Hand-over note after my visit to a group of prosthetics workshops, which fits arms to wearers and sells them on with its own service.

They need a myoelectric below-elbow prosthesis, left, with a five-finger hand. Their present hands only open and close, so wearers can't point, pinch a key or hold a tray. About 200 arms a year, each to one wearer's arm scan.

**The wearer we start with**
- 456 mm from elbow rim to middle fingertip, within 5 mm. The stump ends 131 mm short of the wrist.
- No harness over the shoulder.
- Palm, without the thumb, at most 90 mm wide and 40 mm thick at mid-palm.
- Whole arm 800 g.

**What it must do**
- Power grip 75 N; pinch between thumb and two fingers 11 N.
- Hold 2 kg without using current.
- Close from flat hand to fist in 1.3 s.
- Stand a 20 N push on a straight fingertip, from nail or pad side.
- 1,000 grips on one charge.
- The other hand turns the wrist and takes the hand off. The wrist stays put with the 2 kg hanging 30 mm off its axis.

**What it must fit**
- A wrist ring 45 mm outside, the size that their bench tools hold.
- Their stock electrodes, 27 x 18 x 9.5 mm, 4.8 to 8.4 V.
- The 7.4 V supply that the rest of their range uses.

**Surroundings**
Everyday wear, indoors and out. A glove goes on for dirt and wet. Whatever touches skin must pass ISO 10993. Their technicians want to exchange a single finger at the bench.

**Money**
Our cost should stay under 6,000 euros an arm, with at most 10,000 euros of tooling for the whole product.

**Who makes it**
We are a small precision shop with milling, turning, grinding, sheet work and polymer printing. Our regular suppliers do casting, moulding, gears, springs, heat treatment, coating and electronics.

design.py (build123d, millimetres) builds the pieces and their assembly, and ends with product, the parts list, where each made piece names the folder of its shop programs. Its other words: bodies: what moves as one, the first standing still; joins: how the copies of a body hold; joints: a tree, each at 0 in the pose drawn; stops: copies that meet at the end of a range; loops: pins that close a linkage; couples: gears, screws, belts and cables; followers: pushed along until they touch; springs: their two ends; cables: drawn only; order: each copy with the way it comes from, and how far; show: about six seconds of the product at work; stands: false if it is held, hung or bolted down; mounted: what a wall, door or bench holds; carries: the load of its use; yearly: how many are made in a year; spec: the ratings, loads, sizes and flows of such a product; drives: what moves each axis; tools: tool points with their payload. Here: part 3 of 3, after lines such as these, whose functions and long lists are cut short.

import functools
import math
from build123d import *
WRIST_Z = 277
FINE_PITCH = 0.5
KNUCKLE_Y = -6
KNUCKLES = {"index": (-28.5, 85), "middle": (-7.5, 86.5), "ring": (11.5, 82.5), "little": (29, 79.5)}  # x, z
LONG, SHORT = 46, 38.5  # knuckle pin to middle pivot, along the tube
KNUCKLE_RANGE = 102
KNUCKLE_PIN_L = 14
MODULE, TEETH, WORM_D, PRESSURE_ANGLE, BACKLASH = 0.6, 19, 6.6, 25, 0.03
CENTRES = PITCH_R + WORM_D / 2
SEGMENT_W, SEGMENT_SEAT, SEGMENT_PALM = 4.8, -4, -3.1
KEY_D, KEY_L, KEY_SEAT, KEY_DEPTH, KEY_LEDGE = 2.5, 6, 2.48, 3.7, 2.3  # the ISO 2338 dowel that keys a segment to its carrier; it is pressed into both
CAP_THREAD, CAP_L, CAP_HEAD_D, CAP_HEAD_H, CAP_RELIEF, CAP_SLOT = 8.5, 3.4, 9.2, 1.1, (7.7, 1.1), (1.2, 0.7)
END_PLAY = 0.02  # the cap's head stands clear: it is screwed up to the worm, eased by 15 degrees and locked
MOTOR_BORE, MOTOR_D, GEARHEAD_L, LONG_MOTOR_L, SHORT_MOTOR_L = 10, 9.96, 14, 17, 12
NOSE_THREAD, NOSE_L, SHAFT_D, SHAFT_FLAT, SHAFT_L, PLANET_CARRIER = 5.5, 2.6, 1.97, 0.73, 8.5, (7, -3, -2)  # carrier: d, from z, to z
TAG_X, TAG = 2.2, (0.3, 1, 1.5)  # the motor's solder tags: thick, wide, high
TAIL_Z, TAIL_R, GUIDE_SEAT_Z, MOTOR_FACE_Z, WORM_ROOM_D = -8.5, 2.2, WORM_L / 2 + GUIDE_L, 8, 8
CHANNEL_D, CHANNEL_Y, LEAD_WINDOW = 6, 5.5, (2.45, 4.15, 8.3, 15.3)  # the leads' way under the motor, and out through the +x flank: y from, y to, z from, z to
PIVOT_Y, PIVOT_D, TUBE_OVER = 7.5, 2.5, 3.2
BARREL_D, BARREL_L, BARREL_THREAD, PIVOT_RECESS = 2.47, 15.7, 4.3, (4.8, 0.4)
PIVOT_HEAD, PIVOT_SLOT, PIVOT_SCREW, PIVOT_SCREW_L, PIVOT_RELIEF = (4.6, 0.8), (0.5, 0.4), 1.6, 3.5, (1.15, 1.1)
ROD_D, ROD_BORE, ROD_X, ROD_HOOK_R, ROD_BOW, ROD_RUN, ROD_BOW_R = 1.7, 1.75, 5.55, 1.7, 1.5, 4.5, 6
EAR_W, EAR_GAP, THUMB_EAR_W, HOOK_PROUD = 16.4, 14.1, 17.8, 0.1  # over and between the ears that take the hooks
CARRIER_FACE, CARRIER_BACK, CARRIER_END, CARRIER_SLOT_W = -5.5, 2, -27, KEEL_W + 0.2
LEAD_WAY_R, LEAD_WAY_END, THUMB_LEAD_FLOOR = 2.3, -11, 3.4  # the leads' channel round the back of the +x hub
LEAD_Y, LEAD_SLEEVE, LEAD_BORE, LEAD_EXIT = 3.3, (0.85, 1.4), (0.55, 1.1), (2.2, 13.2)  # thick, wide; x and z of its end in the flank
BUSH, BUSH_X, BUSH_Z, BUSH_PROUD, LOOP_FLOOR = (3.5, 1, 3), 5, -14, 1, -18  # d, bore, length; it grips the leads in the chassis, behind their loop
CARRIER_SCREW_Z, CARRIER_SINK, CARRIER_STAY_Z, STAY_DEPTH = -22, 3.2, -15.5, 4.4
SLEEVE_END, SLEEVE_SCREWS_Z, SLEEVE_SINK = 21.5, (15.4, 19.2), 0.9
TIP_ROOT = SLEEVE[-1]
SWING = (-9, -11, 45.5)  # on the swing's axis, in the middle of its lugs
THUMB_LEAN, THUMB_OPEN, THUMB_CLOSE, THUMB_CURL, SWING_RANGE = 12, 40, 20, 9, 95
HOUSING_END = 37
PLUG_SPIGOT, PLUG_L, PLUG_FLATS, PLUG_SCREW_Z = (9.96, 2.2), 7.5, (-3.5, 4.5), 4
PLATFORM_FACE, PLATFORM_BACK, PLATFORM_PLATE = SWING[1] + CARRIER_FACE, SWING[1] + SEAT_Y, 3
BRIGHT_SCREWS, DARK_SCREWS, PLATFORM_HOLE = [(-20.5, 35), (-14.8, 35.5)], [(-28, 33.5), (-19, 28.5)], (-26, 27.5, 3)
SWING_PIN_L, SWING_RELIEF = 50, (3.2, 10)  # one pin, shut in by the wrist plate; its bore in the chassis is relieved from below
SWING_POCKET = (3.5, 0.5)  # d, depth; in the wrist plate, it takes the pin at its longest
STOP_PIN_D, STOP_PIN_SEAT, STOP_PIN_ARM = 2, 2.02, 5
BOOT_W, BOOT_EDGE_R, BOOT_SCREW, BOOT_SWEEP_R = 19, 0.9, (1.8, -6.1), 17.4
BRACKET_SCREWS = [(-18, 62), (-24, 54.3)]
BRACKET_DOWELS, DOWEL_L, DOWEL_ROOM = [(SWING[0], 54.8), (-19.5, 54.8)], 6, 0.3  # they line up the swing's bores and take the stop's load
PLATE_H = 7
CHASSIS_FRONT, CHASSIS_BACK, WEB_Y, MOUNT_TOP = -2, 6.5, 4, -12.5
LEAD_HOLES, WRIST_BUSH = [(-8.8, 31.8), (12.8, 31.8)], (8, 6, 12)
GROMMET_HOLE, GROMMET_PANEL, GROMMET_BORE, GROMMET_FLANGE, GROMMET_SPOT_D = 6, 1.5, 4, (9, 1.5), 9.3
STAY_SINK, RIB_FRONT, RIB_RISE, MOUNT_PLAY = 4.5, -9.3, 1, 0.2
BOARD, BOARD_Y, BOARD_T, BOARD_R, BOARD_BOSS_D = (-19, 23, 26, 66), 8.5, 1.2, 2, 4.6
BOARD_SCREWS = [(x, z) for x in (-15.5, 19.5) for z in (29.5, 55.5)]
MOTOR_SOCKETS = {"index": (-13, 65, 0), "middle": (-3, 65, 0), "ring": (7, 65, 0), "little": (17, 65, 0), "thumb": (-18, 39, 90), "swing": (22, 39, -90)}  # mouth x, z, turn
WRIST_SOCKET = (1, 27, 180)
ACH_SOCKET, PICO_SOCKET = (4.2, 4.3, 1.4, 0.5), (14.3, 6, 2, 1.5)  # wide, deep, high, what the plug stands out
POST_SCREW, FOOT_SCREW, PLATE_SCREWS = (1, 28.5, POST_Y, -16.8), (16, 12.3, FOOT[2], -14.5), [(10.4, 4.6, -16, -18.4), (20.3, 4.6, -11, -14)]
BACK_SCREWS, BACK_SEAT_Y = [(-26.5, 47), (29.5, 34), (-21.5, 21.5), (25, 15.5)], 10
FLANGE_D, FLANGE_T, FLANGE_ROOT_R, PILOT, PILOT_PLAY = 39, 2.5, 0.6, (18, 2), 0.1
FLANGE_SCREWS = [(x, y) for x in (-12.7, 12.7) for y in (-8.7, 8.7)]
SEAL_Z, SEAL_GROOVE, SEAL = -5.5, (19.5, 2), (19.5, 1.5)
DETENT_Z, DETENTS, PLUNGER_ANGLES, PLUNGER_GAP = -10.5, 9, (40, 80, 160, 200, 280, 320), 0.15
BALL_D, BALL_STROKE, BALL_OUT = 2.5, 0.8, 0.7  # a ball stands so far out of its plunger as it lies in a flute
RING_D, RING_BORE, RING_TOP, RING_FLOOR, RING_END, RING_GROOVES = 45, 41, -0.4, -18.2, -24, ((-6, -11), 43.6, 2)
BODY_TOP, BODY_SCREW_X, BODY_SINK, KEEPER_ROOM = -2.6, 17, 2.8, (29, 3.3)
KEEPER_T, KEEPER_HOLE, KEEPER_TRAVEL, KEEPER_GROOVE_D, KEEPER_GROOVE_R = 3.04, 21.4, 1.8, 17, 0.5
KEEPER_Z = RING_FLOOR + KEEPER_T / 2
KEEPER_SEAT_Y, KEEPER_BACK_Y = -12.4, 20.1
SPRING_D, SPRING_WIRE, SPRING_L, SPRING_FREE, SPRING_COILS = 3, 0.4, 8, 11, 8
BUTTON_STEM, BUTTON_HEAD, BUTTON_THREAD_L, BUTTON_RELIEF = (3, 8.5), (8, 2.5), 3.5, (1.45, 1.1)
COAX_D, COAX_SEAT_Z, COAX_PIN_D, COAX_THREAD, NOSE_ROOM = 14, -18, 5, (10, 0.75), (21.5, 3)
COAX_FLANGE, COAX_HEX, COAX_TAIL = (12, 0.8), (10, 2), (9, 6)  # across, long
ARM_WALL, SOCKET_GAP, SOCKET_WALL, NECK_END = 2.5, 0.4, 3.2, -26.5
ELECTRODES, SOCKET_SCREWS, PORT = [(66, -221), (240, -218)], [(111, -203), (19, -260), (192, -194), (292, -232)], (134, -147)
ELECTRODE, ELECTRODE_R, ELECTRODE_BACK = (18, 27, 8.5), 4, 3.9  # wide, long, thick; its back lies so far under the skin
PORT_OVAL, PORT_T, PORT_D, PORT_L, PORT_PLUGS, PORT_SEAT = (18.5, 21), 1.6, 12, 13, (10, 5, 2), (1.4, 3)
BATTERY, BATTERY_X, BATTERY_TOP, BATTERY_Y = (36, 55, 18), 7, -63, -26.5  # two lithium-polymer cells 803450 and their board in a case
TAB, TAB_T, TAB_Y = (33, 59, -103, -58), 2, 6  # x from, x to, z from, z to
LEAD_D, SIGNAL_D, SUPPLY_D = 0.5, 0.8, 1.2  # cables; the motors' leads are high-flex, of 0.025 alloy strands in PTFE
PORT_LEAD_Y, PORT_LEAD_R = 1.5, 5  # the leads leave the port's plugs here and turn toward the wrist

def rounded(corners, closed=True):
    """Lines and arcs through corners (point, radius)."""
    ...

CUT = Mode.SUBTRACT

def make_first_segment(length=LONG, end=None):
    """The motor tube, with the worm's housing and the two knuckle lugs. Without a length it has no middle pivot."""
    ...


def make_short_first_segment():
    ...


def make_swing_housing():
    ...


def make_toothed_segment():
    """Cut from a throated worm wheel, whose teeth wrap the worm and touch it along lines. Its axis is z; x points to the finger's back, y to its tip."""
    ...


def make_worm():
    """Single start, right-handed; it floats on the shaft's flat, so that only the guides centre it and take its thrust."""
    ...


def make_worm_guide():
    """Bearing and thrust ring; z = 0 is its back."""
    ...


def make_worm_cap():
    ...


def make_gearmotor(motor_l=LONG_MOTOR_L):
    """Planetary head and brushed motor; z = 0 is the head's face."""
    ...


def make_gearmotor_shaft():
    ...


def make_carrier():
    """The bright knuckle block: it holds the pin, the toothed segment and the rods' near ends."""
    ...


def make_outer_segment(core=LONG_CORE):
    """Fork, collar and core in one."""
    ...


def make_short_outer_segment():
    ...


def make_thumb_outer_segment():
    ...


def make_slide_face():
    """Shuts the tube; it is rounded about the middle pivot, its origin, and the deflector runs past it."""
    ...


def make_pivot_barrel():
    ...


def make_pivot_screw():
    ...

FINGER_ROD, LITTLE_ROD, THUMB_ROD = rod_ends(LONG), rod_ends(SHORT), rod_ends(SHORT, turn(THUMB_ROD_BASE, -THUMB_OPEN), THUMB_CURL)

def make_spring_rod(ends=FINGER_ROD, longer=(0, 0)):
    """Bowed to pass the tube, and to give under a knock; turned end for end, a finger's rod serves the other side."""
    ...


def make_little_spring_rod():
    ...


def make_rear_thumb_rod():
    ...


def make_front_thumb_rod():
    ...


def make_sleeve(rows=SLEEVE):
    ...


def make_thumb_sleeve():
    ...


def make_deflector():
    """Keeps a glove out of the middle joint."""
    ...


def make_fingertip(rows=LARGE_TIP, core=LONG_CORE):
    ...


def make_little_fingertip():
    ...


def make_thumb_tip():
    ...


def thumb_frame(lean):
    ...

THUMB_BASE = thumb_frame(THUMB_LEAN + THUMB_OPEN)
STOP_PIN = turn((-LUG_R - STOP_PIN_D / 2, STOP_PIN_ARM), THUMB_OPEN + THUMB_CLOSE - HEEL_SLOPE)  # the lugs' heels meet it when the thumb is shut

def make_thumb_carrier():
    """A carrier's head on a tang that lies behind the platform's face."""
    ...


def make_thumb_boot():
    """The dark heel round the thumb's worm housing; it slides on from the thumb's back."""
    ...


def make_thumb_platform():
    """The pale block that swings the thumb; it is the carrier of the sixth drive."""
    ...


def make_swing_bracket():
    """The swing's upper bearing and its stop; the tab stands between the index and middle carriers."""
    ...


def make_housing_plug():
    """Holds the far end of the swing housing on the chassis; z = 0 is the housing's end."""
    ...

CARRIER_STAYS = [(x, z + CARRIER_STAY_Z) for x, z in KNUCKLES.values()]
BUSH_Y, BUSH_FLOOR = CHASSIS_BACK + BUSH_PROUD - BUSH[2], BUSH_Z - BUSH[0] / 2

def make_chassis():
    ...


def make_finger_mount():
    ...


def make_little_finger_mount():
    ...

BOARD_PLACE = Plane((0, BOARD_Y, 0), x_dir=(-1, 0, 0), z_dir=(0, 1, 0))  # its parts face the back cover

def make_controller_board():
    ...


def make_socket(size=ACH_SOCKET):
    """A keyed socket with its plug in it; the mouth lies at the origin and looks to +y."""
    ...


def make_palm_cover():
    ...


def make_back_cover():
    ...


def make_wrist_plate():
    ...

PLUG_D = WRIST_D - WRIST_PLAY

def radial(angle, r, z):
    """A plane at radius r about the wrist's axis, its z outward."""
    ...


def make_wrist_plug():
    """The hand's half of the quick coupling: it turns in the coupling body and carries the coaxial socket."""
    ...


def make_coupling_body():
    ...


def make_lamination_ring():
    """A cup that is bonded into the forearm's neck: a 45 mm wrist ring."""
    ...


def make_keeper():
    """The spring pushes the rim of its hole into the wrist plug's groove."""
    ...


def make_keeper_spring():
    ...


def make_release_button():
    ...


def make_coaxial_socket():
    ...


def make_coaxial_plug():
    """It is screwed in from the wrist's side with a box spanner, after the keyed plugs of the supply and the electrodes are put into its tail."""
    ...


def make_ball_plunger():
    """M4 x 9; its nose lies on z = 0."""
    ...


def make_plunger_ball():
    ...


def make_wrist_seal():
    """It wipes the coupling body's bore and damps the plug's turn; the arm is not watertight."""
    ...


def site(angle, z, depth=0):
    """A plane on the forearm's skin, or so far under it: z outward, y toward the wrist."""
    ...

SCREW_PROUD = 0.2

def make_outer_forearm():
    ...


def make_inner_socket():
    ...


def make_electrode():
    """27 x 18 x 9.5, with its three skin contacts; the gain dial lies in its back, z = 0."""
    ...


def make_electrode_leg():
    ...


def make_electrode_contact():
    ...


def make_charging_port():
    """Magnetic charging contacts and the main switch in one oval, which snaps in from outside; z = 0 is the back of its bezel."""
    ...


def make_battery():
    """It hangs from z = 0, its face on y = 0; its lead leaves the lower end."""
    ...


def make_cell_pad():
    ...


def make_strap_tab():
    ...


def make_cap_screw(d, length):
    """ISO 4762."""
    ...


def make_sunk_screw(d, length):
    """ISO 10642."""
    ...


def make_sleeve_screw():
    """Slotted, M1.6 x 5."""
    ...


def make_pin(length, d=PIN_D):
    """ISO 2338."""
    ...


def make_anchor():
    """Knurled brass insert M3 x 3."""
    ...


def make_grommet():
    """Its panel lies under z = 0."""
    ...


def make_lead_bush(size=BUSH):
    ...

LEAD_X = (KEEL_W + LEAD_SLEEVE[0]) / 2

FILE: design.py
def make_lead_sleeve():
    """Shrunk flat on a motor's two leads, it takes them out of the window and along the flank as far as the knuckle pin."""
    x, z = LEAD_EXIT
    path = rounded([(Vector(LEAD_X, LEAD_Y, 0), 0), (Vector(LEAD_X, LEAD_Y, z - 2 * (LEAD_X - x)), 4), (Vector(x, LEAD_Y, z), 0)], closed=False)
    with BuildPart() as sleeve:
        with BuildSketch():
            with Locations((LEAD_X, LEAD_Y)):
                RectangleRounded(*LEAD_SLEEVE, 0.3)
                RectangleRounded(*LEAD_BORE, 0.15, mode=CUT)
        sweep(path=path)
    return sleeve.part


# ---------------------------------------------------------------- where the pieces stand

ARM = Pos(0, 0, WRIST_Z)
FINGERS = list(KNUCKLES)
DIGITS = FINGERS + ["thumb"]
DRIVES = DIGITS + ["swing"]
TUBE = {name: ARM * Pos(x, KNUCKLE_Y, z) for name, (x, z) in KNUCKLES.items()}
TUBE["thumb"] = ARM * thumb_frame(THUMB_LEAN).location
TUBE["swing"] = ARM * Plane(SWING, x_dir=(0, 0, -1), z_dir=(1, 0, 0)).location
BASE = {**TUBE, "thumb": ARM * THUMB_BASE.location}
LARGE, SMALL = FINGERS[:3], ["little", "swing"]
PIVOT = {name: TUBE[name] * Pos(0, PIVOT_Y, LONG if name in LARGE else SHORT) for name in DIGITS}
OUTER = {**PIVOT, "thumb": PIVOT["thumb"] * Rot(THUMB_CURL, 0, 0)}
ROD_ENDS = {**dict.fromkeys(LARGE, FINGER_ROD), "little": LITTLE_ROD, "thumb": THUMB_ROD}
WORM_TURNS = dict.fromkeys(DRIVES, 0) | {"thumb": THUMB_OPEN * TEETH}  # how far each worm stands turned
BOARD_AT = ARM * BOARD_PLACE.location
PLUNGERS = [ARM * radial(a, PLUG_D / 2 + PLUNGER_GAP, DETENT_Z).location * Rot(180, 0, 0) for a in PLUNGER_ANGLES]
ELECTRODE_AT = [ARM * site(*place, ELECTRODE_BACK).location for place in ELECTRODES]
PORT_AT = ARM * site(*PORT, PORT_SEAT[0]).location
BATTERY_AT = ARM * Pos(BATTERY_X, BATTERY_Y, BATTERY_TOP)


def facing(at, way):
    """The place of a screw or pin whose z axis points that way."""
    return Plane(at, z_dir=way).location


def axle(name, z, flip=False):
    """A place on a drive's axis."""
    return TUBE[name] * Pos(0, CENTRES, z) * Rot(0, 180 * flip, 0)


def worm_place(name):
    return axle(name, 0) * Rot(0, 0, WORM_TURNS[name])


def shaft_place(name):
    return worm_place(name) * Pos(0, 0, MOTOR_FACE_Z) * Rot(0, 180, 0)


def rod_place(name, side):
    (y0, z0), (y1, z1) = ROD_ENDS[name]
    return TUBE[name] * Plane((side * ROD_X, (y0 + y1) / 2, (z0 + z1) / 2), x_dir=(side, 0, 0), z_dir=(0, side * (y1 - y0), side * (z1 - z0))).location


def socket_place(x, z, turned_by):
    return BOARD_AT * Pos(-x, z, BOARD_T) * Rot(0, 0, -turned_by)


FRONT, BACK, UP, DOWN = (0, -1, 0), (0, 1, 0), (0, 0, 1), (0, 0, -1)
PIVOT_SEAT = BARREL_L / 2

if __name__ == "__main__":
    first, short_first, carrier, segment, worm, guide, cap = (make_first_segment(), make_short_first_segment(), make_carrier(), make_toothed_segment(), make_worm(),
                                                              make_worm_guide(), make_worm_cap())
    motor, short_motor, shaft, knuckle_pin = make_gearmotor(), make_gearmotor(SHORT_MOTOR_L), make_gearmotor_shaft(), make_pin(KNUCKLE_PIN_L)
    outer, slide_face, barrel, pivot_screw = make_outer_segment(), make_slide_face(), make_pivot_barrel(), make_pivot_screw()
    rod, little_rod, key = make_spring_rod(), make_little_spring_rod(), make_pin(KEY_L, KEY_D)
    lead_sleeve, bush, grommet = make_lead_sleeve(), make_lead_bush(), make_grommet()
    sleeve, sleeve_screw, deflector, tip = make_sleeve(), make_sleeve_screw(), make_deflector(), make_fingertip()
    m2x5, m2x6, m2x8, m2x10, m2_5x18, m3x12 = (make_cap_screw(*size) for size in ((2, 5), (2, 6), (2, 8), (2, 10), (2.5, 18), (3, 12)))
    sunk_m2x8, sunk_m3x14, sunk_m3x6 = (make_sunk_screw(*size) for size in ((2, 8), (3, 14), (3, 6)))
    socket, plunger, ball, anchor, dowel = make_socket(), make_ball_plunger(), make_plunger_ball(), make_anchor(), make_pin(DOWEL_L, STOP_PIN_D)
    electrode, contact, leg = make_electrode(), make_electrode_contact(), make_electrode_leg()
    assembly = Compound(children=[
        ARM * make_outer_forearm(),  # Outer forearm-1
        ARM * make_inner_socket(),  # Inner socket-1
        *[ARM * site(*place, ARM_WALL + 0.1).location * anchor for place in SOCKET_SCREWS],  # Socket anchor
        *[ARM * site(*place, -SCREW_PROUD).location * sunk_m3x6 for place in SOCKET_SCREWS],  # Socket screw
        *[at * electrode for at in ELECTRODE_AT],  # Electrode
        *[at * Pos(0, y, -ELECTRODE[2]) * contact for at in ELECTRODE_AT for y in (-8.5, 0, 8.5)],  # Electrode contact
        *[at * Rot(0, 0, angle) * leg for at in ELECTRODE_AT for angle in (0, 180)],  # Electrode leg
        BATTERY_AT * make_battery(),  # Battery-1
        BATTERY_AT * Pos(0, BATTERY[2] / 2, 0) * make_cell_pad(),  # Cell pad-1
        PORT_AT * make_charging_port(),  # Charging port-1
        ARM * Pos(0, TAB_Y + TAB_T, 0) * Rot(90, 0, 0) * make_strap_tab(),  # Strap tab-1
        ARM * make_lamination_ring(),  # Lamination ring-1
        ARM * make_coaxial_plug(),  # Coaxial plug-1
        ARM * make_coupling_body(),  # Coupling body-1
        *[ARM * Pos(s * BODY_SCREW_X, 0, BODY_TOP - BODY_SINK) * m2_5x18 for s in (1, -1)],  # Coupling screw
        *[at * plunger for at in PLUNGERS],  # Ball plunger
        *[at * ball for at in PLUNGERS],  # Plunger ball
        ARM * Pos(0, 0, RING_FLOOR) * make_keeper(),  # Keeper-1
        ARM * facing((0, KEEPER_SEAT_Y, KEEPER_Z), FRONT) * make_keeper_spring(),  # Keeper spring-1
        ARM * facing((0, KEEPER_BACK_Y, KEEPER_Z), BACK) * make_release_button(),  # Release button-1
        ARM * make_wrist_plug(),  # Wrist plug-1
        ARM * Pos(0, 0, SEAL_Z) * make_wrist_seal(),  # Wrist seal-1
        ARM * make_coaxial_socket(),  # Coaxial socket-1
        ARM * make_wrist_plate(),  # Wrist plate-1
        ARM * Pos(0, 0, PILOT[1]) * make_lead_bush(WRIST_BUSH),  # Wrist bush-1
        *[ARM * facing((*place, -FLANGE_T), DOWN) * sunk_m3x14 for place in FLANGE_SCREWS],  # Flange screw
        ARM * make_chassis(),  # Chassis-1
        *[ARM * facing((x, WEB_Y + GROMMET_PANEL, z), BACK) * grommet for x, z in LEAD_HOLES],  # Grommet
        ARM * make_finger_mount(),  # Finger mount-1
        ARM * make_little_finger_mount(),  # Little finger mount-1
        BOARD_AT * make_controller_board(),  # Controller board-1
        *[ARM * facing((x, BOARD_Y + BOARD_T, z), BACK) * m2x5 for x, z in BOARD_SCREWS],  # Board screw
        *[socket_place(*MOTOR_SOCKETS[name]) * socket for name in DRIVES],  # Motor socket
        socket_place(*WRIST_SOCKET) * make_socket(PICO_SOCKET),  # Wrist socket-1
        ARM * make_palm_cover(),  # Palm cover-1
        *[ARM * facing((x, seat, z), FRONT) * m2x6 for x, z, _, seat in (POST_SCREW, *PLATE_SCREWS)],  # Palm screw
        ARM * facing((FOOT_SCREW[0], FOOT_SCREW[3], FOOT_SCREW[1]), FRONT) * m2x6,  # Sunk palm screw-1
        ARM * make_back_cover(),  # Back cover-1
        *[ARM * facing((x, BACK_SEAT_Y, z), BACK) * m2x8 for x, z in BACK_SCREWS],  # Back screw
        *[BASE[name] * carrier for name in FINGERS],  # Carrier
        *[ARM * facing((x + BUSH_X, BUSH_Y, z + BUSH_Z), BACK) * bush for x, z in KNUCKLES.values()],  # Lead bush
        *[BASE[name] * facing((0, CARRIER_FACE + CARRIER_SINK, CARRIER_SCREW_Z), FRONT) * m3x12 for name in FINGERS],  # Carrier screw
        *[ARM * facing((x, CHASSIS_BACK - STAY_SINK, z), BACK) * m2x10 for x, z in CARRIER_STAYS],  # Carrier stay screw
        BASE["thumb"] * make_thumb_carrier(),  # Thumb carrier-1
        BASE["thumb"] * facing((-KNUCKLE_PIN_L / 2, *STOP_PIN), (1, 0, 0)) * make_pin(KNUCKLE_PIN_L, STOP_PIN_D),  # Stop pin-1
        BASE["thumb"] * make_thumb_boot(),  # Thumb boot-1
        BASE["thumb"] * facing((BOOT_W / 2, *BOOT_SCREW), (1, 0, 0)) * make_sunk_screw(2, 4),  # Boot screw-1
        ARM * make_thumb_platform(),  # Thumb platform-1
        *[ARM * facing((x, PLATFORM_FACE, z), FRONT) * sunk_m2x8 for x, z in BRIGHT_SCREWS],  # Bright platform screw
        *[ARM * facing((x, PLATFORM_FACE + PLATFORM_PLATE / 2, z), FRONT) * m2x6 for x, z in DARK_SCREWS],  # Dark platform screw
        ARM * make_swing_bracket(),  # Swing bracket-1
        *[ARM * facing((x, CHASSIS_BACK - STAY_SINK + 2, z), BACK) * m2x10 for x, z in BRACKET_SCREWS],  # Bracket screw
        *[ARM * facing((x, CHASSIS_FRONT - DOWEL_L / 2, z), BACK) * dowel for x, z in BRACKET_DOWELS],  # Bracket dowel
        ARM * Pos(*SWING[:2], PLATE_H - SWING_POCKET[1]) * make_pin(SWING_PIN_L),  # Swing pin-1
        TUBE["swing"] * make_swing_housing(),  # Swing housing-1
        axle("swing", HOUSING_END) * make_housing_plug(),  # Housing plug-1

        axle("swing", HOUSING_END) * facing((0, PLUG_FLATS[0], PLUG_SCREW_Z), FRONT) * make_sunk_screw(2.5, 12),  # Housing screw-1
        *[TUBE[name] * first for name in LARGE],  # First segment
        *[TUBE[name] * short_first for name in DIGITS[3:]],  # Short first segment
        *[BASE[name] * facing((-KNUCKLE_PIN_L / 2, 0, 0), (1, 0, 0)) * knuckle_pin for name in DIGITS],  # Knuckle pin
        *[BASE[name] * Plane.YZ.location * segment for name in DRIVES],  # Toothed segment
        *[BASE[name] * Pos(0, 0, SEGMENT_SEAT - KEY_DEPTH) * key for name in DRIVES],  # Segment dowel
        *[TUBE[name] * lead_sleeve for name in DIGITS],  # Lead sleeve
        *[worm_place(name) * worm for name in DRIVES],  # Worm
        *[axle(name, GUIDE_SEAT_Z, flip=True) * guide for name in DRIVES],  # Worm guide
        *[axle(name, -GUIDE_SEAT_Z - END_PLAY) * guide for name in DRIVES],  # Worm guide
        *[axle(name, -GUIDE_SEAT_Z - END_PLAY - CAP_L) * cap for name in DRIVES],  # Worm cap
        *[axle(name, MOTOR_FACE_Z, flip=True) * motor for name in LARGE],  # Gearmotor
        *[shaft_place(name) * shaft for name in LARGE],  # Gearmotor shaft
        *[axle(name, MOTOR_FACE_Z, flip=True) * short_motor for name in SMALL],  # Short gearmotor
        *[shaft_place(name) * shaft for name in SMALL],  # Short gearmotor shaft
        axle("thumb", MOTOR_FACE_Z, flip=True) * short_motor,  # Thumb gearmotor-1
        shaft_place("thumb") * shaft,  # Thumb gearmotor shaft-1
        *[PIVOT[name] * slide_face for name in DIGITS],  # Slide face
        *[PIVOT[name] * facing((-PIVOT_SEAT, 0, 0), (-1, 0, 0)) * barrel for name in DIGITS],  # Pivot barrel
        *[PIVOT[name] * facing((PIVOT_SEAT, 0, 0), (1, 0, 0)) * pivot_screw for name in DIGITS],  # Pivot screw
        *[rod_place(name, side) * rod for name in LARGE for side in (1, -1)],  # Spring rod
        *[rod_place("little", side) * little_rod for side in (1, -1)],  # Little spring rod
        rod_place("thumb", 1) * make_rear_thumb_rod(),  # Rear thumb rod-1
        rod_place("thumb", -1) * make_front_thumb_rod(),  # Front thumb rod-1
        *[OUTER[name] * outer for name in LARGE],  # Outer segment
        OUTER["little"] * make_short_outer_segment(),  # Short outer segment-1
        OUTER["thumb"] * make_thumb_outer_segment(),  # Thumb outer segment-1
        *[OUTER[name] * deflector for name in DIGITS],  # Deflector
        OUTER["index"] * sleeve,  # Index sleeve-1
        *[OUTER[name] * sleeve for name in FINGERS[1:]],  # Sleeve
        OUTER["thumb"] * make_thumb_sleeve(),  # Thumb sleeve-1
        *[OUTER[name] * facing((TIP_ROOT[2] - SLEEVE_SINK, 0, z), (1, 0, 0)) * sleeve_screw for name in DIGITS for z in SLEEVE_SCREWS_Z],  # Sleeve screw
        OUTER["index"] * tip,  # Index fingertip-1
        *[OUTER[name] * tip for name in LARGE[1:]],  # Fingertip
        OUTER["little"] * make_little_fingertip(),  # Little fingertip-1
        OUTER["thumb"] * make_thumb_tip(),  # Thumb tip-1
    ])


# ---------------------------------------------------------------- the product

def point(place, *at):
    return [round(v, 3) for v in (place * Pos(*at)).position]


def way(place, *along):
    return [round(v, 5) for v in (place * Pos(*along)).position - place.position]


def copies(piece, count, first=1):
    return [f"{piece}-{k}" for k in range(first, first + count)]


def thread(male, d, pitch, start, end):
    return {"male": male, "d": d, "pitch": pitch, "from": list(start), "to": list(end)}


def parts_of(name):
    k = DRIVES.index(name) + 1
    sized = lambda piece: f"{piece}-{k}" if name in LARGE else f"Short {piece.lower()}-{k - 3}"
    parts = {piece: f"{piece}-{k}" for piece in ("Toothed segment", "Segment dowel", "Worm", "Worm cap", "Knuckle pin", "Lead sleeve", "Slide face", "Pivot barrel", "Pivot screw",
                                                  "Deflector", "Carrier", "Motor socket")}
    parts |= {piece: sized(piece) for piece in ("First segment", "Gearmotor", "Gearmotor shaft", "Outer segment")}
    parts |= {"Inner guide": f"Worm guide-{k}", "Outer guide": f"Worm guide-{k + len(DRIVES)}", "Sleeve": f"Sleeve-{k - 1}", "Tip": f"Fingertip-{k - 1}",
              "Rods": copies("Spring rod", 2, 2 * k - 1), "Sleeve screws": copies("Sleeve screw", 2, 2 * k - 1)}
    return parts | {"index": {"Sleeve": "Index sleeve-1", "Tip": "Index fingertip-1"},
                    "little": {"Tip": "Little fingertip-1", "Rods": copies("Little spring rod", 2)},
                    "thumb": {"Sleeve": "Thumb sleeve-1", "Tip": "Thumb tip-1", "Rods": ["Rear thumb rod-1", "Front thumb rod-1"], "Carrier": "Thumb carrier-1",
                              "Gearmotor": "Thumb gearmotor-1", "Gearmotor shaft": "Thumb gearmotor shaft-1", "Outer segment": "Thumb outer segment-1"},
                    "swing": {"First segment": "Swing housing-1", "Slide face": "Housing plug-1", "Carrier": "Thumb platform-1",
                              "Gearmotor": "Short gearmotor-2", "Gearmotor shaft": "Short gearmotor shaft-2"}}.get(name, {})


PARTS = {name: parts_of(name) for name in DRIVES}
MAIN = {**{name: f"{name} knuckle" for name in FINGERS}, "thumb": "thumb bend", "swing": "thumb swing"}
RANGES = {**dict.fromkeys(FINGERS, [0, KNUCKLE_RANGE]), "thumb": [-THUMB_OPEN, THUMB_CLOSE], "swing": [0, SWING_RANGE]}
DETENT_NUMBERS = range(1, len(PLUNGERS) + 1)
X, Z = (1, 0, 0), (0, 0, 1)


def pick(name, *pieces):
    return [copy for piece in pieces for copy in (PARTS[name][piece] if piece.endswith("s") else [PARTS[name][piece]])]


DRIVE_CASE = ("First segment", "Gearmotor", "Inner guide", "Outer guide", "Worm cap", "Slide face")
DRIVE_BASE = ("Carrier", "Knuckle pin", "Toothed segment", "Segment dowel")
BODIES = {
    "forearm": ["Outer forearm-1"],
    "keeper": ["Keeper-1", "Release button-1"],
    **{f"detent ball {k}": [f"Plunger ball-{k}"] for k in DETENT_NUMBERS},
    "hand": ["Chassis-1", *copies("Grommet", 2), "Wrist plug-1", "Wrist seal-1", "Coaxial socket-1", "Wrist plate-1", "Wrist bush-1", *copies("Flange screw", 4),
             "Finger mount-1", "Little finger mount-1",
             "Controller board-1", *copies("Board screw", 4), *copies("Motor socket", 6), "Wrist socket-1", "Palm cover-1", *copies("Palm screw", 3), "Sunk palm screw-1",
             "Back cover-1", *copies("Back screw", 4), *copies("Carrier screw", 4), *copies("Carrier stay screw", 4), "Swing bracket-1", *copies("Bracket screw", 2),
             *copies("Bracket dowel", 2), "Swing pin-1", "Housing screw-1", *pick("swing", *DRIVE_CASE),
             *(copy for name in FINGERS for copy in pick(name, *DRIVE_BASE)), *copies("Lead bush", 4)],
    "thumb platform": ["Thumb platform-1", "Thumb boot-1", "Boot screw-1", *copies("Bright platform screw", 2), *copies("Dark platform screw", 2),
                       *pick("swing", "Toothed segment", "Segment dowel"), *pick("thumb", *DRIVE_BASE), "Stop pin-1"],
    **{f"{name} worm": pick(name, "Worm", "Gearmotor shaft") for name in DRIVES},
    **{f"{name} first": pick(name, *DRIVE_CASE, "Lead sleeve", "Pivot barrel", "Pivot screw") for name in DIGITS},
    **{f"{name} outer": pick(name, "Outer segment", "Deflector", "Sleeve", "Sleeve screws", "Tip") for name in DIGITS},
    **{f"{name} rod {k + 1}": [PARTS[name]["Rods"][k]] for name in DIGITS for k in (0, 1)},
}
ROOT = dict.fromkeys(FINGERS, "hand") | {"thumb": "thumb platform"}
CASE = {name: f"{name} first" for name in DIGITS} | {"swing": "hand"}


def hinge(name, on, moves, place, at, axis, **more):
    return {"name": name, "type": "hinge", "on": on, "moves": moves, "at": point(place, *at), "axis": way(place, *axis), **more}


JOINTS = [
    hinge("wrist turn", "forearm", "hand", ARM, (0, 0, DETENT_Z), Z, holds_by=["Plunger ball-1", "Wrist plug-1"]),
    {"name": "wrist release", "type": "slide", "on": "forearm", "moves": "keeper", "at": point(ARM, 0, 0, KEEPER_Z), "axis": list(FRONT), "range": [0, KEEPER_TRAVEL]},
    *({"name": f"detent {k}", "type": "slide", "on": "forearm", "moves": f"detent ball {k}", "at": point(at, 0, 0, 0), "axis": way(at, *DOWN), "range": [round(BALL_OUT - BALL_STROKE, 2), BALL_OUT]}
      for k, at in enumerate(PLUNGERS, 1)),
    hinge("thumb swing", "hand", "thumb platform", ARM, SWING, Z, range=RANGES["swing"]),
    *(hinge(MAIN[name], ROOT[name], CASE[name], TUBE[name], (0, 0, 0), X, range=RANGES[name]) for name in FINGERS),
    # Beside the bent index, the thumb's pad shuts on its tube in a lateral pinch; swung across, it has its whole range
    hinge("thumb bend", ROOT["thumb"], CASE["thumb"], TUBE["thumb"], (0, 0, 0), X, range=RANGES["thumb"], after={"thumb swing": 90}),
    # The rods turn a finger's middle joint through 120 degrees over the knuckle's whole range
    *(hinge(f"{name} middle joint", CASE[name], f"{name} outer", PIVOT[name], (0, 0, 0), X) for name in DIGITS),
    *(hinge(f"{name} rod {k}", ROOT[name], f"{name} rod {k}", TUBE[name], (side * EAR_GAP / 2, *ROD_ENDS[name][0]), X) for name in DIGITS for k, side in ((1, 1), (2, -1))),
    *(hinge(f"{name} worm", CASE[name], f"{name} worm", TUBE[name], (0, CENTRES, 0), Z) for name in DRIVES),
]


def drive_steps(name):
    p, at = PARTS[name], TUBE[name]
    return [{"put": [p["First segment"]]}, {"put": pick(name, "Gearmotor", "Gearmotor shaft"), "from": way(at, *UP), "travel": 55},
            *({"put": [p[piece]], "from": way(at, *DOWN), "travel": 22} for piece in ("Inner guide", "Worm", "Outer guide", "Worm cap")),
            *[{"put": [p["Lead sleeve"]], "from": way(at, *X), "travel": 8}] * (name in DIGITS),
            {"put": [p["Slide face"]], "from": way(at, *UP), "travel": 12}]


def digit_steps(name):
    """Carrier and outer segment lie in a nest, with the rods between them; the drive comes in from the back.
    Once the segment is pressed home, the reamer of the pin's seat goes through it and the carrier together."""
    p, at, out = PARTS[name], TUBE[name], OUTER[name]
    return [{"group": f"{name} drive", "steps": drive_steps(name)},
            {"group": name, "steps": [
                {"put": [p["Carrier"]]},
                *[{"put": ["Stop pin-1"], "from": way(at, -1, 0, 0), "travel": 18}] * (name == "thumb"),
                *({"put": [p[piece]], "from": way(BASE[name], *UP), "travel": 20} for piece in ("Segment dowel", "Toothed segment")),
                {"put": [p["Rods"][0]], "path": [way(at, -2.2, 0, 0), way(at, 0, 0, 15)]},
                {"put": [p["Outer segment"]], "path": [way(at, 2, 0, 0), way(at, 0, 0, 20)]},
                {"put": [p["Rods"][1]], "path": [way(at, 2.2, 0, 0), way(BASE[name], 0, -25, 0)]},
                {"put": [f"@{name} drive"], "from": way(at, *BACK), "travel": 30},
                {"put": [p["Knuckle pin"]], "from": way(at, *X), "travel": 18},
                {"put": [p["Pivot barrel"]], "from": way(at, -1, 0, 0), "travel": 18},
                {"put": [p["Pivot screw"]], "from": way(at, *X), "travel": 8},
                {"put": [p["Deflector"]], "from": way(out, *BACK), "travel": 10},
                {"put": [p["Sleeve"]], "from": way(out, *UP), "travel": 32},
                {"put": p["Sleeve screws"], "from": way(out, *X), "travel": 10},
                {"put": [p["Tip"]], "from": way(out, *UP), "travel": 22}]}]


def put(names, source, travel, **more):
    return {"put": [names] if isinstance(names, str) else names, "from": list(source), "travel": travel, **more}


ORDER = [
    {"put": ["Inner socket-1"]},
    *(put(f"Socket anchor-{k}", site(*place).z_dir, 8) for k, place in enumerate(SOCKET_SCREWS, 1)),
    # An electrode comes whole from its maker
    *({"group": f"electrode {k}", "steps": [{"put": [f"Electrode-{k}"]}, put(copies("Electrode contact", 3, 3 * k - 2), way(at, *DOWN), 5),
                                           put(copies("Electrode leg", 2, 2 * k - 1), way(at, *UP), 6)]} for k, at in enumerate(ELECTRODE_AT, 1)),
    *(put(f"@electrode {k}", way(at, *UP), 16) for k, at in enumerate(ELECTRODE_AT, 1)),
    {"group": "coupling body", "steps": [{"put": ["Coupling body-1"]}, *(put([f"Ball plunger-{k}", f"Plunger ball-{k}"], way(at, *DOWN), 14) for k, at in enumerate(PLUNGERS, 1))]},
    {"group": "coupling", "steps": [{"put": ["Lamination ring-1"]}, put("Coaxial plug-1", UP, 35), put("Keeper-1", UP, 25), put("Keeper spring-1", UP, 25),
                                    put("@coupling body", UP, 25), put(copies("Coupling screw", 2), UP, 25)]},
    {"group": "battery", "steps": [{"put": ["Battery-1"]}, put("Cell pad-1", UP, 5)]},
    {"group": "forearm", "steps": [  # the port's plugs are joined outside, through its hole
        {"put": ["Outer forearm-1"]}, put("Strap tab-1", X, 12), put("@coupling", UP, 35), put("Release button-1", BACK, 20),
        put("@battery", DOWN, 220), put("Charging port-1", way(PORT_AT, *UP), 15)]},
    put("@forearm", UP, 160),
    *(put(f"Socket screw-{k}", site(*place).z_dir, 10) for k, place in enumerate(SOCKET_SCREWS, 1)),
    *(step for name in DIGITS for step in digit_steps(name)),
    {"group": "swing drive", "steps": drive_steps("swing")},
    {"group": "thumb on its platform", "steps": [
        {"put": ["@thumb"]}, put("Thumb boot-1", way(BASE["thumb"], *BACK), 30), put("Boot screw-1", BACK, 8), put("Thumb platform-1", FRONT, 15),
        put(copies("Bright platform screw", 2) + copies("Dark platform screw", 2), FRONT, 12), put("Segment dowel-6", X, 15), put("Toothed segment-6", X, 15)]},
    {"group": "board", "steps": [{"put": ["Controller board-1"]}, put([*copies("Motor socket", 6), "Wrist socket-1"], BACK, 6)]},
    # The O-ring is stretched over the plug's nose
    {"group": "plug", "steps": [{"put": ["Wrist plug-1"]}, {"put": ["Wrist seal-1"], "in_place": "opened"}, put("Coaxial socket-1", UP, 25), put("Wrist bush-1", UP, 15)]},
    {"group": "hand", "steps": [
        {"put": ["Chassis-1"]}, put(copies("Grommet", 2), BACK, 12), put(copies("Bracket dowel", 2), FRONT, 10), put("@swing drive", FRONT, 25),
        put("@thumb on its platform", FRONT, 35), put("Swing bracket-1", FRONT, 20), put(copies("Bracket screw", 2), BACK, 16), put("Swing pin-1", DOWN, 55),
        put("Housing screw-1", FRONT, 16),
        put("Finger mount-1", FRONT, 20), put("Little finger mount-1", FRONT, 20),
        *(step for k, name in enumerate(FINGERS, 1) for step in (put(f"@{name}", FRONT, 35), put(f"Carrier screw-{k}", FRONT, 18), put(f"Carrier stay screw-{k}", BACK, 18))),
        put(copies("Lead bush", 4), BACK, 10), put("Wrist plate-1", DOWN, 10), put("@plug", DOWN, 20), put(copies("Flange screw", 4), DOWN, 35),
        put("@board", BACK, 15), put(copies("Board screw", 4), BACK, 10),
        put("Back cover-1", BACK, 30), put(copies("Back screw", 4), BACK, 22), put("Palm cover-1", FRONT, 30), put([*copies("Palm screw", 3), "Sunk palm screw-1"], FRONT, 15)]},
    # The plug's tip pushes the keeper aside. The hand goes on with 35 to 60 N and, with the button pressed, comes off with 30 N
    put("@hand", UP, 30, aside=dict.fromkeys(BODIES["keeper"], [0, -KEEPER_TRAVEL, 0])),
]

RED, DARK = "#6e1414 rubber", "#181818 rubber"
PLUG_Y = BOARD_Y + BOARD_T + ACH_SOCKET[2] / 2


def via(body, place, at, along):
    return [body, point(place, *at), way(place, *Vector(along).normalized())]


def cable(d, finish, *through):
    return {"d": d, "finish": finish, "through": list(through)}


def motor_lead(name, x):
    """From the motor's tag, under the motor, through its sleeve and round the back of the carrier's hub, beside the lug and away from the teeth, to its plug on the board.
    A loop inside the palm gives what the bending digit draws out."""
    case, tube, root = CASE[name], TUBE[name], ROOT.get(name)
    rear = MOTOR_FACE_Z + GEARHEAD_L + (LONG_MOTOR_L if name in LARGE else SHORT_MOTOR_L)
    tag = rear + TAG[2] - LEAD_D / 2
    start = via(case, tube, (math.copysign(TAG_X, x), CENTRES - TAG[1] / 2, tag), (-x, -1, 0))
    plug = via("hand", socket_place(*MOTOR_SOCKETS[name]), (-x, ACH_SOCKET[3], ACH_SOCKET[2] / 2), FRONT)
    hand = lambda a, b, c, along: via("hand", ARM, (a, b, c), along)
    if name == "swing":
        a, c = LEAD_HOLES[1]
        return [start, via(case, tube, (x, 5, tag), FRONT), via(case, tube, (x, 3.3, HOUSING_END), UP), hand(SWING[0] + HOUSING_END + 3.5 + x, -7, 41, DOWN), hand(21, -3, c + 1.5 + x, (-1, 0.4, -0.2)),
                hand(a, 2, c + x, BACK), hand(a, 5.6, c + x, BACK), hand(a + 2.4, 7.7, c + 1 + x, (1, 0, 0.4)), hand(23, 7.6, 36 + x, (1, 0, 0.3)),
                hand(27.5 + x, 9.4, 38, (0, 1, 0.3)), plug]
    y, out = LEAD_Y + math.copysign(LEAD_D / 2, x), BUSH_X + math.copysign(LEAD_D / 2, x)
    inside = [start, via(case, tube, (x, 5, tag), FRONT), via(case, tube, (x, y, rear - 0.6), DOWN), via(case, tube, (x, y, 19), DOWN),
              via(case, tube, (LEAD_EXIT[0], y, LEAD_EXIT[1]), (1, 0, -2)), via(case, tube, (LEAD_X, y, LEAD_WINDOW[2]), DOWN), via(case, tube, (LEAD_X, y, 0), DOWN)]
    if name == "thumb":
        a, c = LEAD_HOLES[0]
        platform = lambda at, along: via(root, ARM, at, along)
        return [*inside, *(via(root, BASE[name], (out, THUMB_LEAD_FLOOR + 0.3, z), DOWN) for z in (-4.5, -9)), platform((-24, -5.4 + x, 23.3), X),
                platform((-13, -5.4 + x, 27.5), (1, 0, 0.4)), hand(-12.5, -2.4 + x, 34.5, (-1, 0.3, 0.2)), hand(-20, -0.4 + x, 31.5, DOWN), hand(-14.5, x, 28.4, X),  # a free loop
                hand(a, 2.4, c + x, BACK), hand(a, 5.6, c + x, BACK), hand(a - 2.4, 7.7, c + 1 + x, (-1, 0, 0.4)), hand(-19, 7.6, 36 + x, (-1, 0, 0.3)),
                hand(-23.5 + x, 9.4, 38, (0, 1, 0.3)), plug]
    a, c = KNUCKLES[name]
    across = MOTOR_SOCKETS[name][0] - a - BUSH_X
    return [*inside, via(root, tube, (out, LEAD_Y, -6), DOWN), via(root, tube, (out, LEAD_Y, MOUNT_TOP + 1), DOWN), hand(a + out, 0.8, c + LOOP_FLOOR + 0.8, BACK),
            hand(a + out, BUSH_Y, c + BUSH_Z, BACK), hand(a + out, BUSH_Y + BUSH[2], c + BUSH_Z, BACK),
            hand(a + out + 0.55 * across, PLUG_Y - 0.6, max(c + BUSH_Z, 70), (across, 1, 0)), plug]


def wrist_lead(k):
    """From the coaxial socket through the chassis' foot to pin k + 1 of the board's socket: 1 and 2 plus, 3 open, 4 close, 5 and 6 minus."""
    x, y = 3.75 - 1.5 * k, BOARD_Y + BOARD_T + PICO_SOCKET[2] / 2
    end, bundle = WRIST_SOCKET[1] - PICO_SOCKET[3], (x / 2, -0.7 * (-1) ** k)
    return [via("hand", ARM, *place) for place in (((*bundle, PILOT[1]), UP), ((*bundle, end - y), UP), ((x + 1, y / 2, end - y / 2), BACK), ((x + 1, y, end), UP))]


def battery_lead(x):
    """Long enough to be plugged outside the port's hole; its slack lies in a loop between port and battery, clear of the inner socket."""
    slack = (((x, 16, -PORT_L - PORT_LEAD_R), BACK), ((x, 22, -11.5), UP), ((x, 16, -5.5), FRONT), ((x + 5, 10.5, -10), (1, 0, -1)))
    return [*from_port(x), *(via("forearm", PORT_AT, *place) for place in slack), via("forearm", BATTERY_AT, (x - 10, 4, -BATTERY[1]), UP)]


def from_port(x):
    return [via("forearm", PORT_AT, (x, PORT_LEAD_Y, -PORT_L), DOWN), via("forearm", PORT_AT, (x, PORT_LEAD_Y + PORT_LEAD_R, -PORT_L - PORT_LEAD_R), BACK)]


def at_wrist(x, y):
    return via("forearm", ARM, (x, y, RING_END - COAX_TAIL[1]), UP)


def electrode_lead(k):
    """It lies flat between the two sockets; its loop lets the inner socket come out far enough to unplug it."""
    (angle, z), side = ELECTRODES[k], (1, -1)[k]
    return [via("forearm", ELECTRODE_AT[k], (0, 7, SIGNAL_D / 2), BACK), *(via("forearm", ARM * site(angle, at, ARM_WALL + 0.6).location, (0, 0, 0), BACK) for at in (z + 22, -186, -170)),
            via("forearm", ARM, ((29, -8, -125), (-13, 22, -125))[k], UP),
            *(via("forearm", ARM, (3 + x * side, 10, z), along) for x, z, along in ((24, -75, UP), (19, -65, (-side, 0, 0)), (14, -90, DOWN), (9, -112, (-side, 0, 0)), (4, -85, UP))),
            at_wrist(2.5 * side, 2)]


# Supply: one rail of 7.4 V from a battery of two cells, 10 A, whose board protects and balances them. The main switch (8 A) and fuse (7.5 A)
# in the charging port cut it, and with it all drives. The battery's thermistor reaches the charger by the port's third contact.
# Plus and minus run on 0.5 mm2 leads from the port to the coaxial plug, over its slip contacts (8 A), and on two leads each to the board's wrist socket (6 A).
# Motors: each has one bridge of a DRV8833 (1.5 A), whose shunt limits it to 1 A (little finger and swing: 0.8 A; 20% more at worst), and two 0.05 mm2 leads.
# The controller tightens three digits at a time, 3.6 A at worst; all five would take 5.8 A. The swing moves before them, and stops are met at a third of the current.
# The worms lock themselves, so there are no brakes. There are no encoders: the controller reckons each motor's speed from the rail's voltage and the motor's current,
# sums it to a position, and zeroes that each time the hand opens to its stops.
# Flat battery: the controller reads the rail through a divider. At 6.8 V its buzzer warns; at 6.4 V it only opens the hand, well before the battery cuts off.
# Electrodes: each has a flat three-core lead to the coaxial plug (supply, ground, signal); the two signals go on to the controller's analogue inputs.
# Logic: 3.3 V, 10 mA, from a regulator on the board.
CABLES = [
    *(cable(LEAD_D, finish, *motor_lead(name, x)) for name in DRIVES for x, finish in ((0.35, RED), (-0.35, DARK))),
    *(cable(d, finish, *wrist_lead(k)) for k, (d, finish) in enumerate([(SUPPLY_D, RED)] * 2 + [(SIGNAL_D, "white rubber"), (SIGNAL_D, "yellow rubber")] + [(SUPPLY_D, DARK)] * 2)),
    *(cable(d, finish, *battery_lead(x)) for d, finish, x in ((SUPPLY_D, RED, 1), (SIGNAL_D, "white rubber", 2.5), (SUPPLY_D, DARK, 4))),
    *(cable(SUPPLY_D, finish, *from_port(x), via("forearm", ARM, (x - 17, -5, -112), UP),
            via("forearm", ARM, (x - 20, -2, -62), UP), at_wrist(x + 2, -2)) for x, finish in ((-1, RED), (-3.5, DARK))),
    *(cable(SIGNAL_D, "grey rubber", *electrode_lead(k)) for k in (0, 1)),
]

ALLOY, STAINLESS = "aluminium 7075-T6", "stainless steel 303"
BRIGHT, GREY, BLACK, SKIN_TONE = "#c4cac4 anodised aluminium", "#6a615a anodised aluminium", "#262323 anodised aluminium", "#b98a64 gloss paint"
DARK_PLASTIC, DARK_RUBBER = "#2c2525 plastic", "#262222 rubber"  # the printed nylon is dyed after tumbling
# Gearmotors: length, rpm without load, N m at the current that the bridge allows, and that current
MOTORS = {**dict.fromkeys(LARGE, (31, 328, 0.156, 1)), **dict.fromkeys(SMALL, (26, 280, 0.147, 0.8)), "thumb": (26, 356, 0.145, 1)}
GEARMOTOR, SHORT_GEARMOTOR, THUMB_GEARMOTOR = ("planetary gear motor 10 x {} mm, 80:1, 7.4 V, {} rpm, {} N m peak at {} A".format(*MOTORS[name]) for name in ("index", "little", "thumb"))
WORM_EFFICIENCY = 0.3  # greased, with its journals and thrust face
PLUNGER = "ball plunger M4 x 9, slot, steel, strong spring, 12 to 22 N, with locking patch"
MYO = "myoelectrode 27 x 18 x 9.5, three contacts, 4.8 to 8.4 V"
NOSE = [thread(True, NOSE_THREAD, FINE_PITCH, (0, 0, 0), (0, 0, NOSE_L))]


def made(folder, material, finish, **more):
    return {"folder": folder, "material": material, "finish": finish, **more}


def bought(name, finish="stainless steel", material="stainless steel 304", **more):
    return {"bought": name, "finish": finish, "material": material, **more}


TUBE_THREADS = [thread(False, CAP_THREAD, FINE_PITCH, (0, CENTRES, TAIL_Z), (0, CENTRES, FINE_PITCH - GUIDE_SEAT_Z))]

product = {
    "name": "Myoelectric below-elbow prosthesis with a five-finger hand",
    "yearly": 200,
    "pieces": {
        "Outer forearm": made("outer_forearm", "PA12", SKIN_TONE),
        "Inner socket": made("inner_socket", "PA12", "#ad7d5a paint"),  # a tinted sealer that is safe on skin
        "Strap tab": made("strap_tab", "fabric", "black fabric"),
        "Lamination ring": made("lamination_ring", "aluminium 6061-T6", BLACK),
        "Coupling body": made("coupling_body", "aluminium 6061-T6", GREY),
        "Keeper": made("keeper", "stainless steel 304", "stainless steel"),
        "Keeper spring": made("keeper_spring", "stainless steel 304", "stainless steel"),
        "Release button": made("release_button", STAINLESS, "stainless steel", threads=[thread(True, 2, 0.4, (0, 0, -BUTTON_RELIEF[1]), (0, 0, -BUTTON_THREAD_L))]),
        "Wrist plug": made("wrist_plug", "stainless steel 420", "hardened steel"),
        "Wrist plate": made("wrist_plate", ALLOY, BRIGHT),
        "Chassis": made("chassis", ALLOY, BLACK),
        "Finger mount": made("finger_mount", "PA12", DARK_PLASTIC),
        "Little finger mount": made("little_finger_mount", "PA12", DARK_PLASTIC),
        "Controller board": made("controller_board", "FR4", "green plastic"),
        "Palm cover": made("palm_cover", "PA12", DARK_PLASTIC),
        "Back cover": made("back_cover", "PA12", DARK_PLASTIC),
        "Carrier": made("carrier", ALLOY, BRIGHT),
        "Thumb carrier": made("thumb_carrier", ALLOY, BRIGHT),
        "Thumb boot": made("thumb_boot", "PA12", DARK_PLASTIC),
        "Thumb platform": made("thumb_platform", ALLOY, BRIGHT),
        "Swing bracket": made("swing_bracket", ALLOY, BRIGHT),
        "Swing housing": made("swing_housing", ALLOY, GREY, threads=TUBE_THREADS),
        "Housing plug": made("housing_plug", "aluminium 6061-T6", BLACK),
        "First segment": made("first_segment", ALLOY, GREY, threads=TUBE_THREADS),
        "Short first segment": made("short_first_segment", ALLOY, GREY, threads=TUBE_THREADS),
        "Toothed segment": made("toothed_segment", "phosphor bronze", "bronze"),
        "Worm": made("worm", "stainless steel 420", "hardened steel"),
        "Worm guide": made("worm_guide", "phosphor bronze", "bronze"),
        "Worm cap": made("worm_cap", ALLOY, GREY, threads=[thread(True, CAP_THREAD, FINE_PITCH, (0, 0, CAP_RELIEF[1]), (0, 0, CAP_L))]),
        "Slide face": made("slide_face", "PA12", "#77746e plastic"),
        "Pivot barrel": made("pivot_barrel", STAINLESS, "stainless steel", threads=[thread(False, PIVOT_SCREW, 0.35, (0, 0, -BARREL_L), (0, 0, BARREL_THREAD - BARREL_L))]),
        "Pivot screw": made("pivot_screw", STAINLESS, "stainless steel", threads=[thread(True, PIVOT_SCREW, 0.35, (0, 0, -PIVOT_RELIEF[1]), (0, 0, -PIVOT_SCREW_L))]),
        "Spring rod": made("spring_rod", "stainless steel 420", "dark grey steel"),
        "Little spring rod": made("little_spring_rod", "stainless steel 420", "dark grey steel"),
        "Rear thumb rod": made("rear_thumb_rod", "stainless steel 420", "dark grey steel"),
        "Front thumb rod": made("front_thumb_rod", "stainless steel 420", "dark grey steel"),
        "Outer segment": made("outer_segment", ALLOY, "#45423f anodised aluminium"),
        "Short outer segment": made("short_outer_segment", ALLOY, "#45423f anodised aluminium"),
        "Thumb outer segment": made("thumb_outer_segment", ALLOY, "#45423f anodised aluminium"),
        "Deflector": made("deflector", "PA12", DARK_PLASTIC),
        "Index sleeve": made("sleeve", "PA12", "#d2d0c8 plastic"),
        "Sleeve": made("sleeve", "PA12", DARK_PLASTIC),
        "Thumb sleeve": made("thumb_sleeve", "PA12", DARK_PLASTIC),
        "Index fingertip": made("fingertip", "silicone", "#c2c2b0 rubber"),
        "Fingertip": made("fingertip", "silicone", DARK_RUBBER),
        "Little fingertip": made("little_fingertip", "silicone", DARK_RUBBER),
        "Thumb tip": made("thumb_tip", "silicone", DARK_RUBBER),
        "Gearmotor": bought(GEARMOTOR, "steel", "steel", grams=12.5, threads=NOSE),
        "Gearmotor shaft": bought(GEARMOTOR, "steel", "steel C45", grams=0.3),
        "Short gearmotor": bought(SHORT_GEARMOTOR, "steel", "steel", grams=10, threads=NOSE),
        "Short gearmotor shaft": bought(SHORT_GEARMOTOR, "steel", "steel C45", grams=0.3),
        "Thumb gearmotor": bought(THUMB_GEARMOTOR, "steel", "steel", grams=10, threads=NOSE),
        "Thumb gearmotor shaft": bought(THUMB_GEARMOTOR, "steel", "steel C45", grams=0.3),
        "Electrode": bought(MYO, "black plastic", "ABS", grams=4.2),
        "Electrode contact": bought(MYO, "titanium", "titanium grade 2", grams=0.1),
        "Electrode leg": bought(MYO, "black rubber", "TPE", grams=0.03),
        "Battery": bought("lithium polymer battery 2S, 7.4 V, 1500 mAh, 10 A, cased, with protection and balancing board, thermistor and keyed plug", "black plastic", "ABS", grams=62),
        "Cell pad": bought("foam pad 30 x 14 x 2, adhesive on one side", "white foam", "foam", grams=0.1),
        "Charging port": bought("magnetic charging port 8.4 V, three contacts, with main switch 8 A and fuse 7.5 A, oval, snap-in", "#2c2622 plastic", "ABS", grams=4),
        "Coaxial plug": bought("coaxial wrist plug, 4 poles, slip contacts 8 A", "black plastic", "PBT-GF30", grams=4,
                               threads=[thread(True, *COAX_THREAD, (0, 0, RING_FLOOR - NOSE_ROOM[1]), (0, 0, RING_END))]),
        "Coaxial socket": bought("coaxial wrist socket, 4 poles, slip contacts 8 A", "black plastic", "PBT-GF30", grams=5),
        "Motor socket": bought("JST ACH connector, 2 poles, 2 A, with its plug", "white plastic", "PA6", grams=0.05),
        "Wrist socket": bought("Molex Pico-Lock connector, 6 poles, 3 A each, with its plug", "black plastic", "PA6", grams=0.4),
        "Ball plunger": bought(PLUNGER, "blackened steel", "mild steel", grams=0.67, threads=[thread(True, 4, 0.7, (0, 0, -9), (0, 0, 0))]),
        "Plunger ball": bought(PLUNGER, "hardened steel", "hardened steel", grams=0.064),
        "Wrist seal": {"bought": "ORING 19.5x1.5", "material": "rubber NBR"},
        "Grommet": bought("rubber grommet for a 6 mm hole, 6 x 4, 1.5 mm panel", "black rubber", "rubber CR", grams=0.2),
        "Lead bush": bought("neoprene sleeve 3.5 x 1, cut 3 long and slit", "black rubber", "rubber CR", grams=0.04),
        "Lead sleeve": bought("thin-wall fluoroelastomer heat-shrink sleeving, cut 14 long", "black rubber", "rubber FKM", grams=0.013),
        "Wrist bush": bought("neoprene sleeve 8 x 6, cut 12 long", "black rubber", "rubber CR", grams=0.3),
        "Stop pin": bought("ISO2338 2x14"),
        "Knuckle pin": bought("ISO2338 3x14"),
        "Segment dowel": bought("ISO2338 2.5x6"),
        "Swing pin": bought("ISO2338 3x50"),
        "Bracket dowel": bought("ISO2338 2x6"),
        "Socket anchor": {"bought": "INSERT M3x3"},
        "Socket screw": bought("ISO10642 M3x6"),
        "Coupling screw": bought("ISO4762 M2.5x18"),
        "Flange screw": bought("ISO10642 M3x14"),
        "Board screw": bought("ISO4762 M2x5"),
        "Palm screw": bought("ISO4762 M2x6"),
        "Sunk palm screw": bought("ISO4762 M2x6", "blackened steel"),
        "Back screw": bought("ISO4762 M2x8"),
        "Carrier screw": bought("ISO4762 M3x12"),
        "Carrier stay screw": bought("ISO4762 M2x10"),
        "Bracket screw": bought("ISO4762 M2x10"),
        "Housing screw": bought("ISO10642 M2.5x12"),
        "Boot screw": bought("ISO10642 M2x4", "blackened steel"),
        "Bright platform screw": bought("ISO10642 M2x8"),
        "Dark platform screw": bought("ISO4762 M2x6", "blackened steel"),
        "Sleeve screw": bought("spectacle screw M1.6 x 5, head 2.5, slotted, stainless", grams=0.09, threads=[thread(True, 1.6, 0.35, (0, 0, 0), (0, 0, -5))]),
    },
    "bodies": BODIES,
    "joins": [
        ["Lamination ring-1", "Outer forearm-1", "glue"], ["Strap tab-1", "Outer forearm-1", "glue"],
        ["Cell pad-1", "Battery-1", "glue"], ["Battery-1", "Outer forearm-1", "snap"], ["Charging port-1", "Outer forearm-1", "snap"],
        *([anchor, "Inner socket-1", "press"] for anchor in copies("Socket anchor", 4)),  # pressed in hot, so that the nylon flows round the knurl
        *([leg, "Inner socket-1", "snap"] for leg in copies("Electrode leg", 4)), *([grommet, "Chassis-1", "snap"] for grommet in copies("Grommet", 2)),
        ["Coaxial socket-1", "Wrist plug-1", "glue"], ["Wrist bush-1", "Coaxial socket-1", "glue"], ["Stop pin-1", "Thumb carrier-1", "glue"],
        *([bush, "Chassis-1", "glue"] for bush in copies("Lead bush", 4)), *([*pick(name, "Lead sleeve", "First segment"), "glue"] for name in DIGITS),
        # Medium thread locker, which a tool undoes; every screw that goes into metal has it too
        *([*pick(name, piece, "First segment"), "glue"] for name in DRIVES for piece in ("Gearmotor", "Worm cap")),
        *([*pick(name, "Pivot screw", "Pivot barrel"), "glue"] for name in DIGITS), ["Release button-1", "Keeper-1", "glue"],
        *([socket, "Controller board-1", "solder"] for socket in [*copies("Motor socket", 6), "Wrist socket-1"]),
        # Retaining compound, which heat undoes: it is wicked in round the pins' ends
        *([*pick(name, "Knuckle pin", "Carrier"), "glue"] for name in DIGITS), *([dowel, "Chassis-1", "glue"] for dowel in copies("Bracket dowel", 2)),
        *([*pick(name, "Segment dowel", piece), "press"] for name in DRIVES for piece in ("Carrier", "Toothed segment")),
        *([*pick(name, piece, "Outer segment"), how] for name in DIGITS for piece, how in (("Tip", "snap"), ("Deflector", "glue"))),
        # The two short tips are also bonded, with silicone adhesive; a worn one is peeled off
        *([*pick(name, "Tip", "Outer segment"), "glue"] for name in DIGITS[3:]),
    ],
    "joints": JOINTS,
    "stops": [*({"joint": "wrist release", "at": at, "between": ["Keeper-1", "Lamination ring-1"]} for at in (0, KEEPER_TRAVEL)),
              *({"joint": MAIN[name], "at": RANGES[name][0], "between": pick(name, "First segment", "Carrier")} for name in DRIVES),
              *({"joint": MAIN[name], "at": KNUCKLE_RANGE, "between": pick(name, "First segment", "Carrier")} for name in FINGERS),
              *({"joint": f"{name} middle joint", "at": 0, "between": pick(name, "Outer segment", "Slide face")} for name in FINGERS),
              {"joint": "thumb bend", "at": THUMB_CLOSE, "between": [*pick("thumb", "First segment"), "Stop pin-1"]},
              {"joint": "thumb swing", "at": SWING_RANGE, "between": ["Thumb platform-1", "Swing bracket-1"]}],
    "loops": [{"between": [f"{name} rod {k}", f"{name} outer"], "at": point(TUBE[name], side * EAR_GAP / 2, *ROD_ENDS[name][1]), "axis": way(TUBE[name], *X)}
              for name in DIGITS for k, side in ((1, 1), (2, -1))],
    "couples": [{"follows": f"{name} worm", "drive": MAIN[name], "ratio": TEETH, "between": pick(name, "Worm", "Toothed segment")} for name in DRIVES],
    "followers": [{"joint": f"detent {k}", "between": [f"Plunger ball-{k}", "Wrist plug-1"], "toward": -1} for k in DETENT_NUMBERS],
    "springs": [{"copy": "Keeper spring-1", "from": ["forearm", point(ARM, 0, KEEPER_SEAT_Y - SPRING_L, KEEPER_Z)], "to": ["keeper", point(ARM, 0, KEEPER_SEAT_Y, KEEPER_Z)]}],
    # The worm locks itself and holds a grip without current. "rated" is half the peak, for a hand's duty of a few seconds a minute; "speed" is without load
    "drives": [{"joint": MAIN[name], "by": pick(name, "Gearmotor", "Gearmotor shaft"), "rated": round(torque * TEETH * WORM_EFFICIENCY / 2, 2),
                "peak": round(torque * TEETH * WORM_EFFICIENCY, 2), "speed": round(6 * rpm / TEETH, 1)} for name, (_, rpm, torque, _) in MOTORS.items()],
    "tools": [{"on": "Carrier-2", "at": point(TUBE["middle"], 0, -25, -15), "payload_kg": 2},
              *({"on": PARTS[name]["Tip"], "at": point(OUTER[name], 0, -5, 28), "payload_kg": 0.5} for name in DIGITS)],
    "cables": CABLES,
    "order": ORDER,
    "show": [
        {"move": {"thumb bend": -THUMB_OPEN, "wrist turn": 40}, "seconds": 0.6},
        {"move": {"thumb swing": 90}, "seconds": 1.1},
        {"move": {"index knuckle": 42, "middle knuckle": 42, "ring knuckle": 85, "little knuckle": 85, "thumb bend": -12}, "seconds": 1},
        {"move": {"thumb bend": -THUMB_OPEN, "index knuckle": 0, "middle knuckle": 0, "ring knuckle": 0, "little knuckle": 0, "wrist turn": -40}, "seconds": 1},
        {"move": {"thumb swing": 0}, "seconds": 1.1},
        {"move": {"index knuckle": 55, "middle knuckle": 90, "ring knuckle": 95, "little knuckle": 95, "thumb bend": 11}, "seconds": 1.1},
        {"move": {"index knuckle": 0, "thumb bend": 0}, "seconds": 0.9},
        {"move": {"middle knuckle": 0, "ring knuckle": 0, "little knuckle": 0, "wrist turn": 0}, "seconds": 1.1},
    ],
    "carries": [{"on": copies("First segment", 3), "newtons": 75, "way": list(BACK)}],  # a power grip
    "stands": False,
    "mounted": ["Inner socket-1"],  # it hangs on the wearer's elbow by its two wings
    "spec": {"grams": 800, "size": [None, None, 456], "volts": 7.4},
}
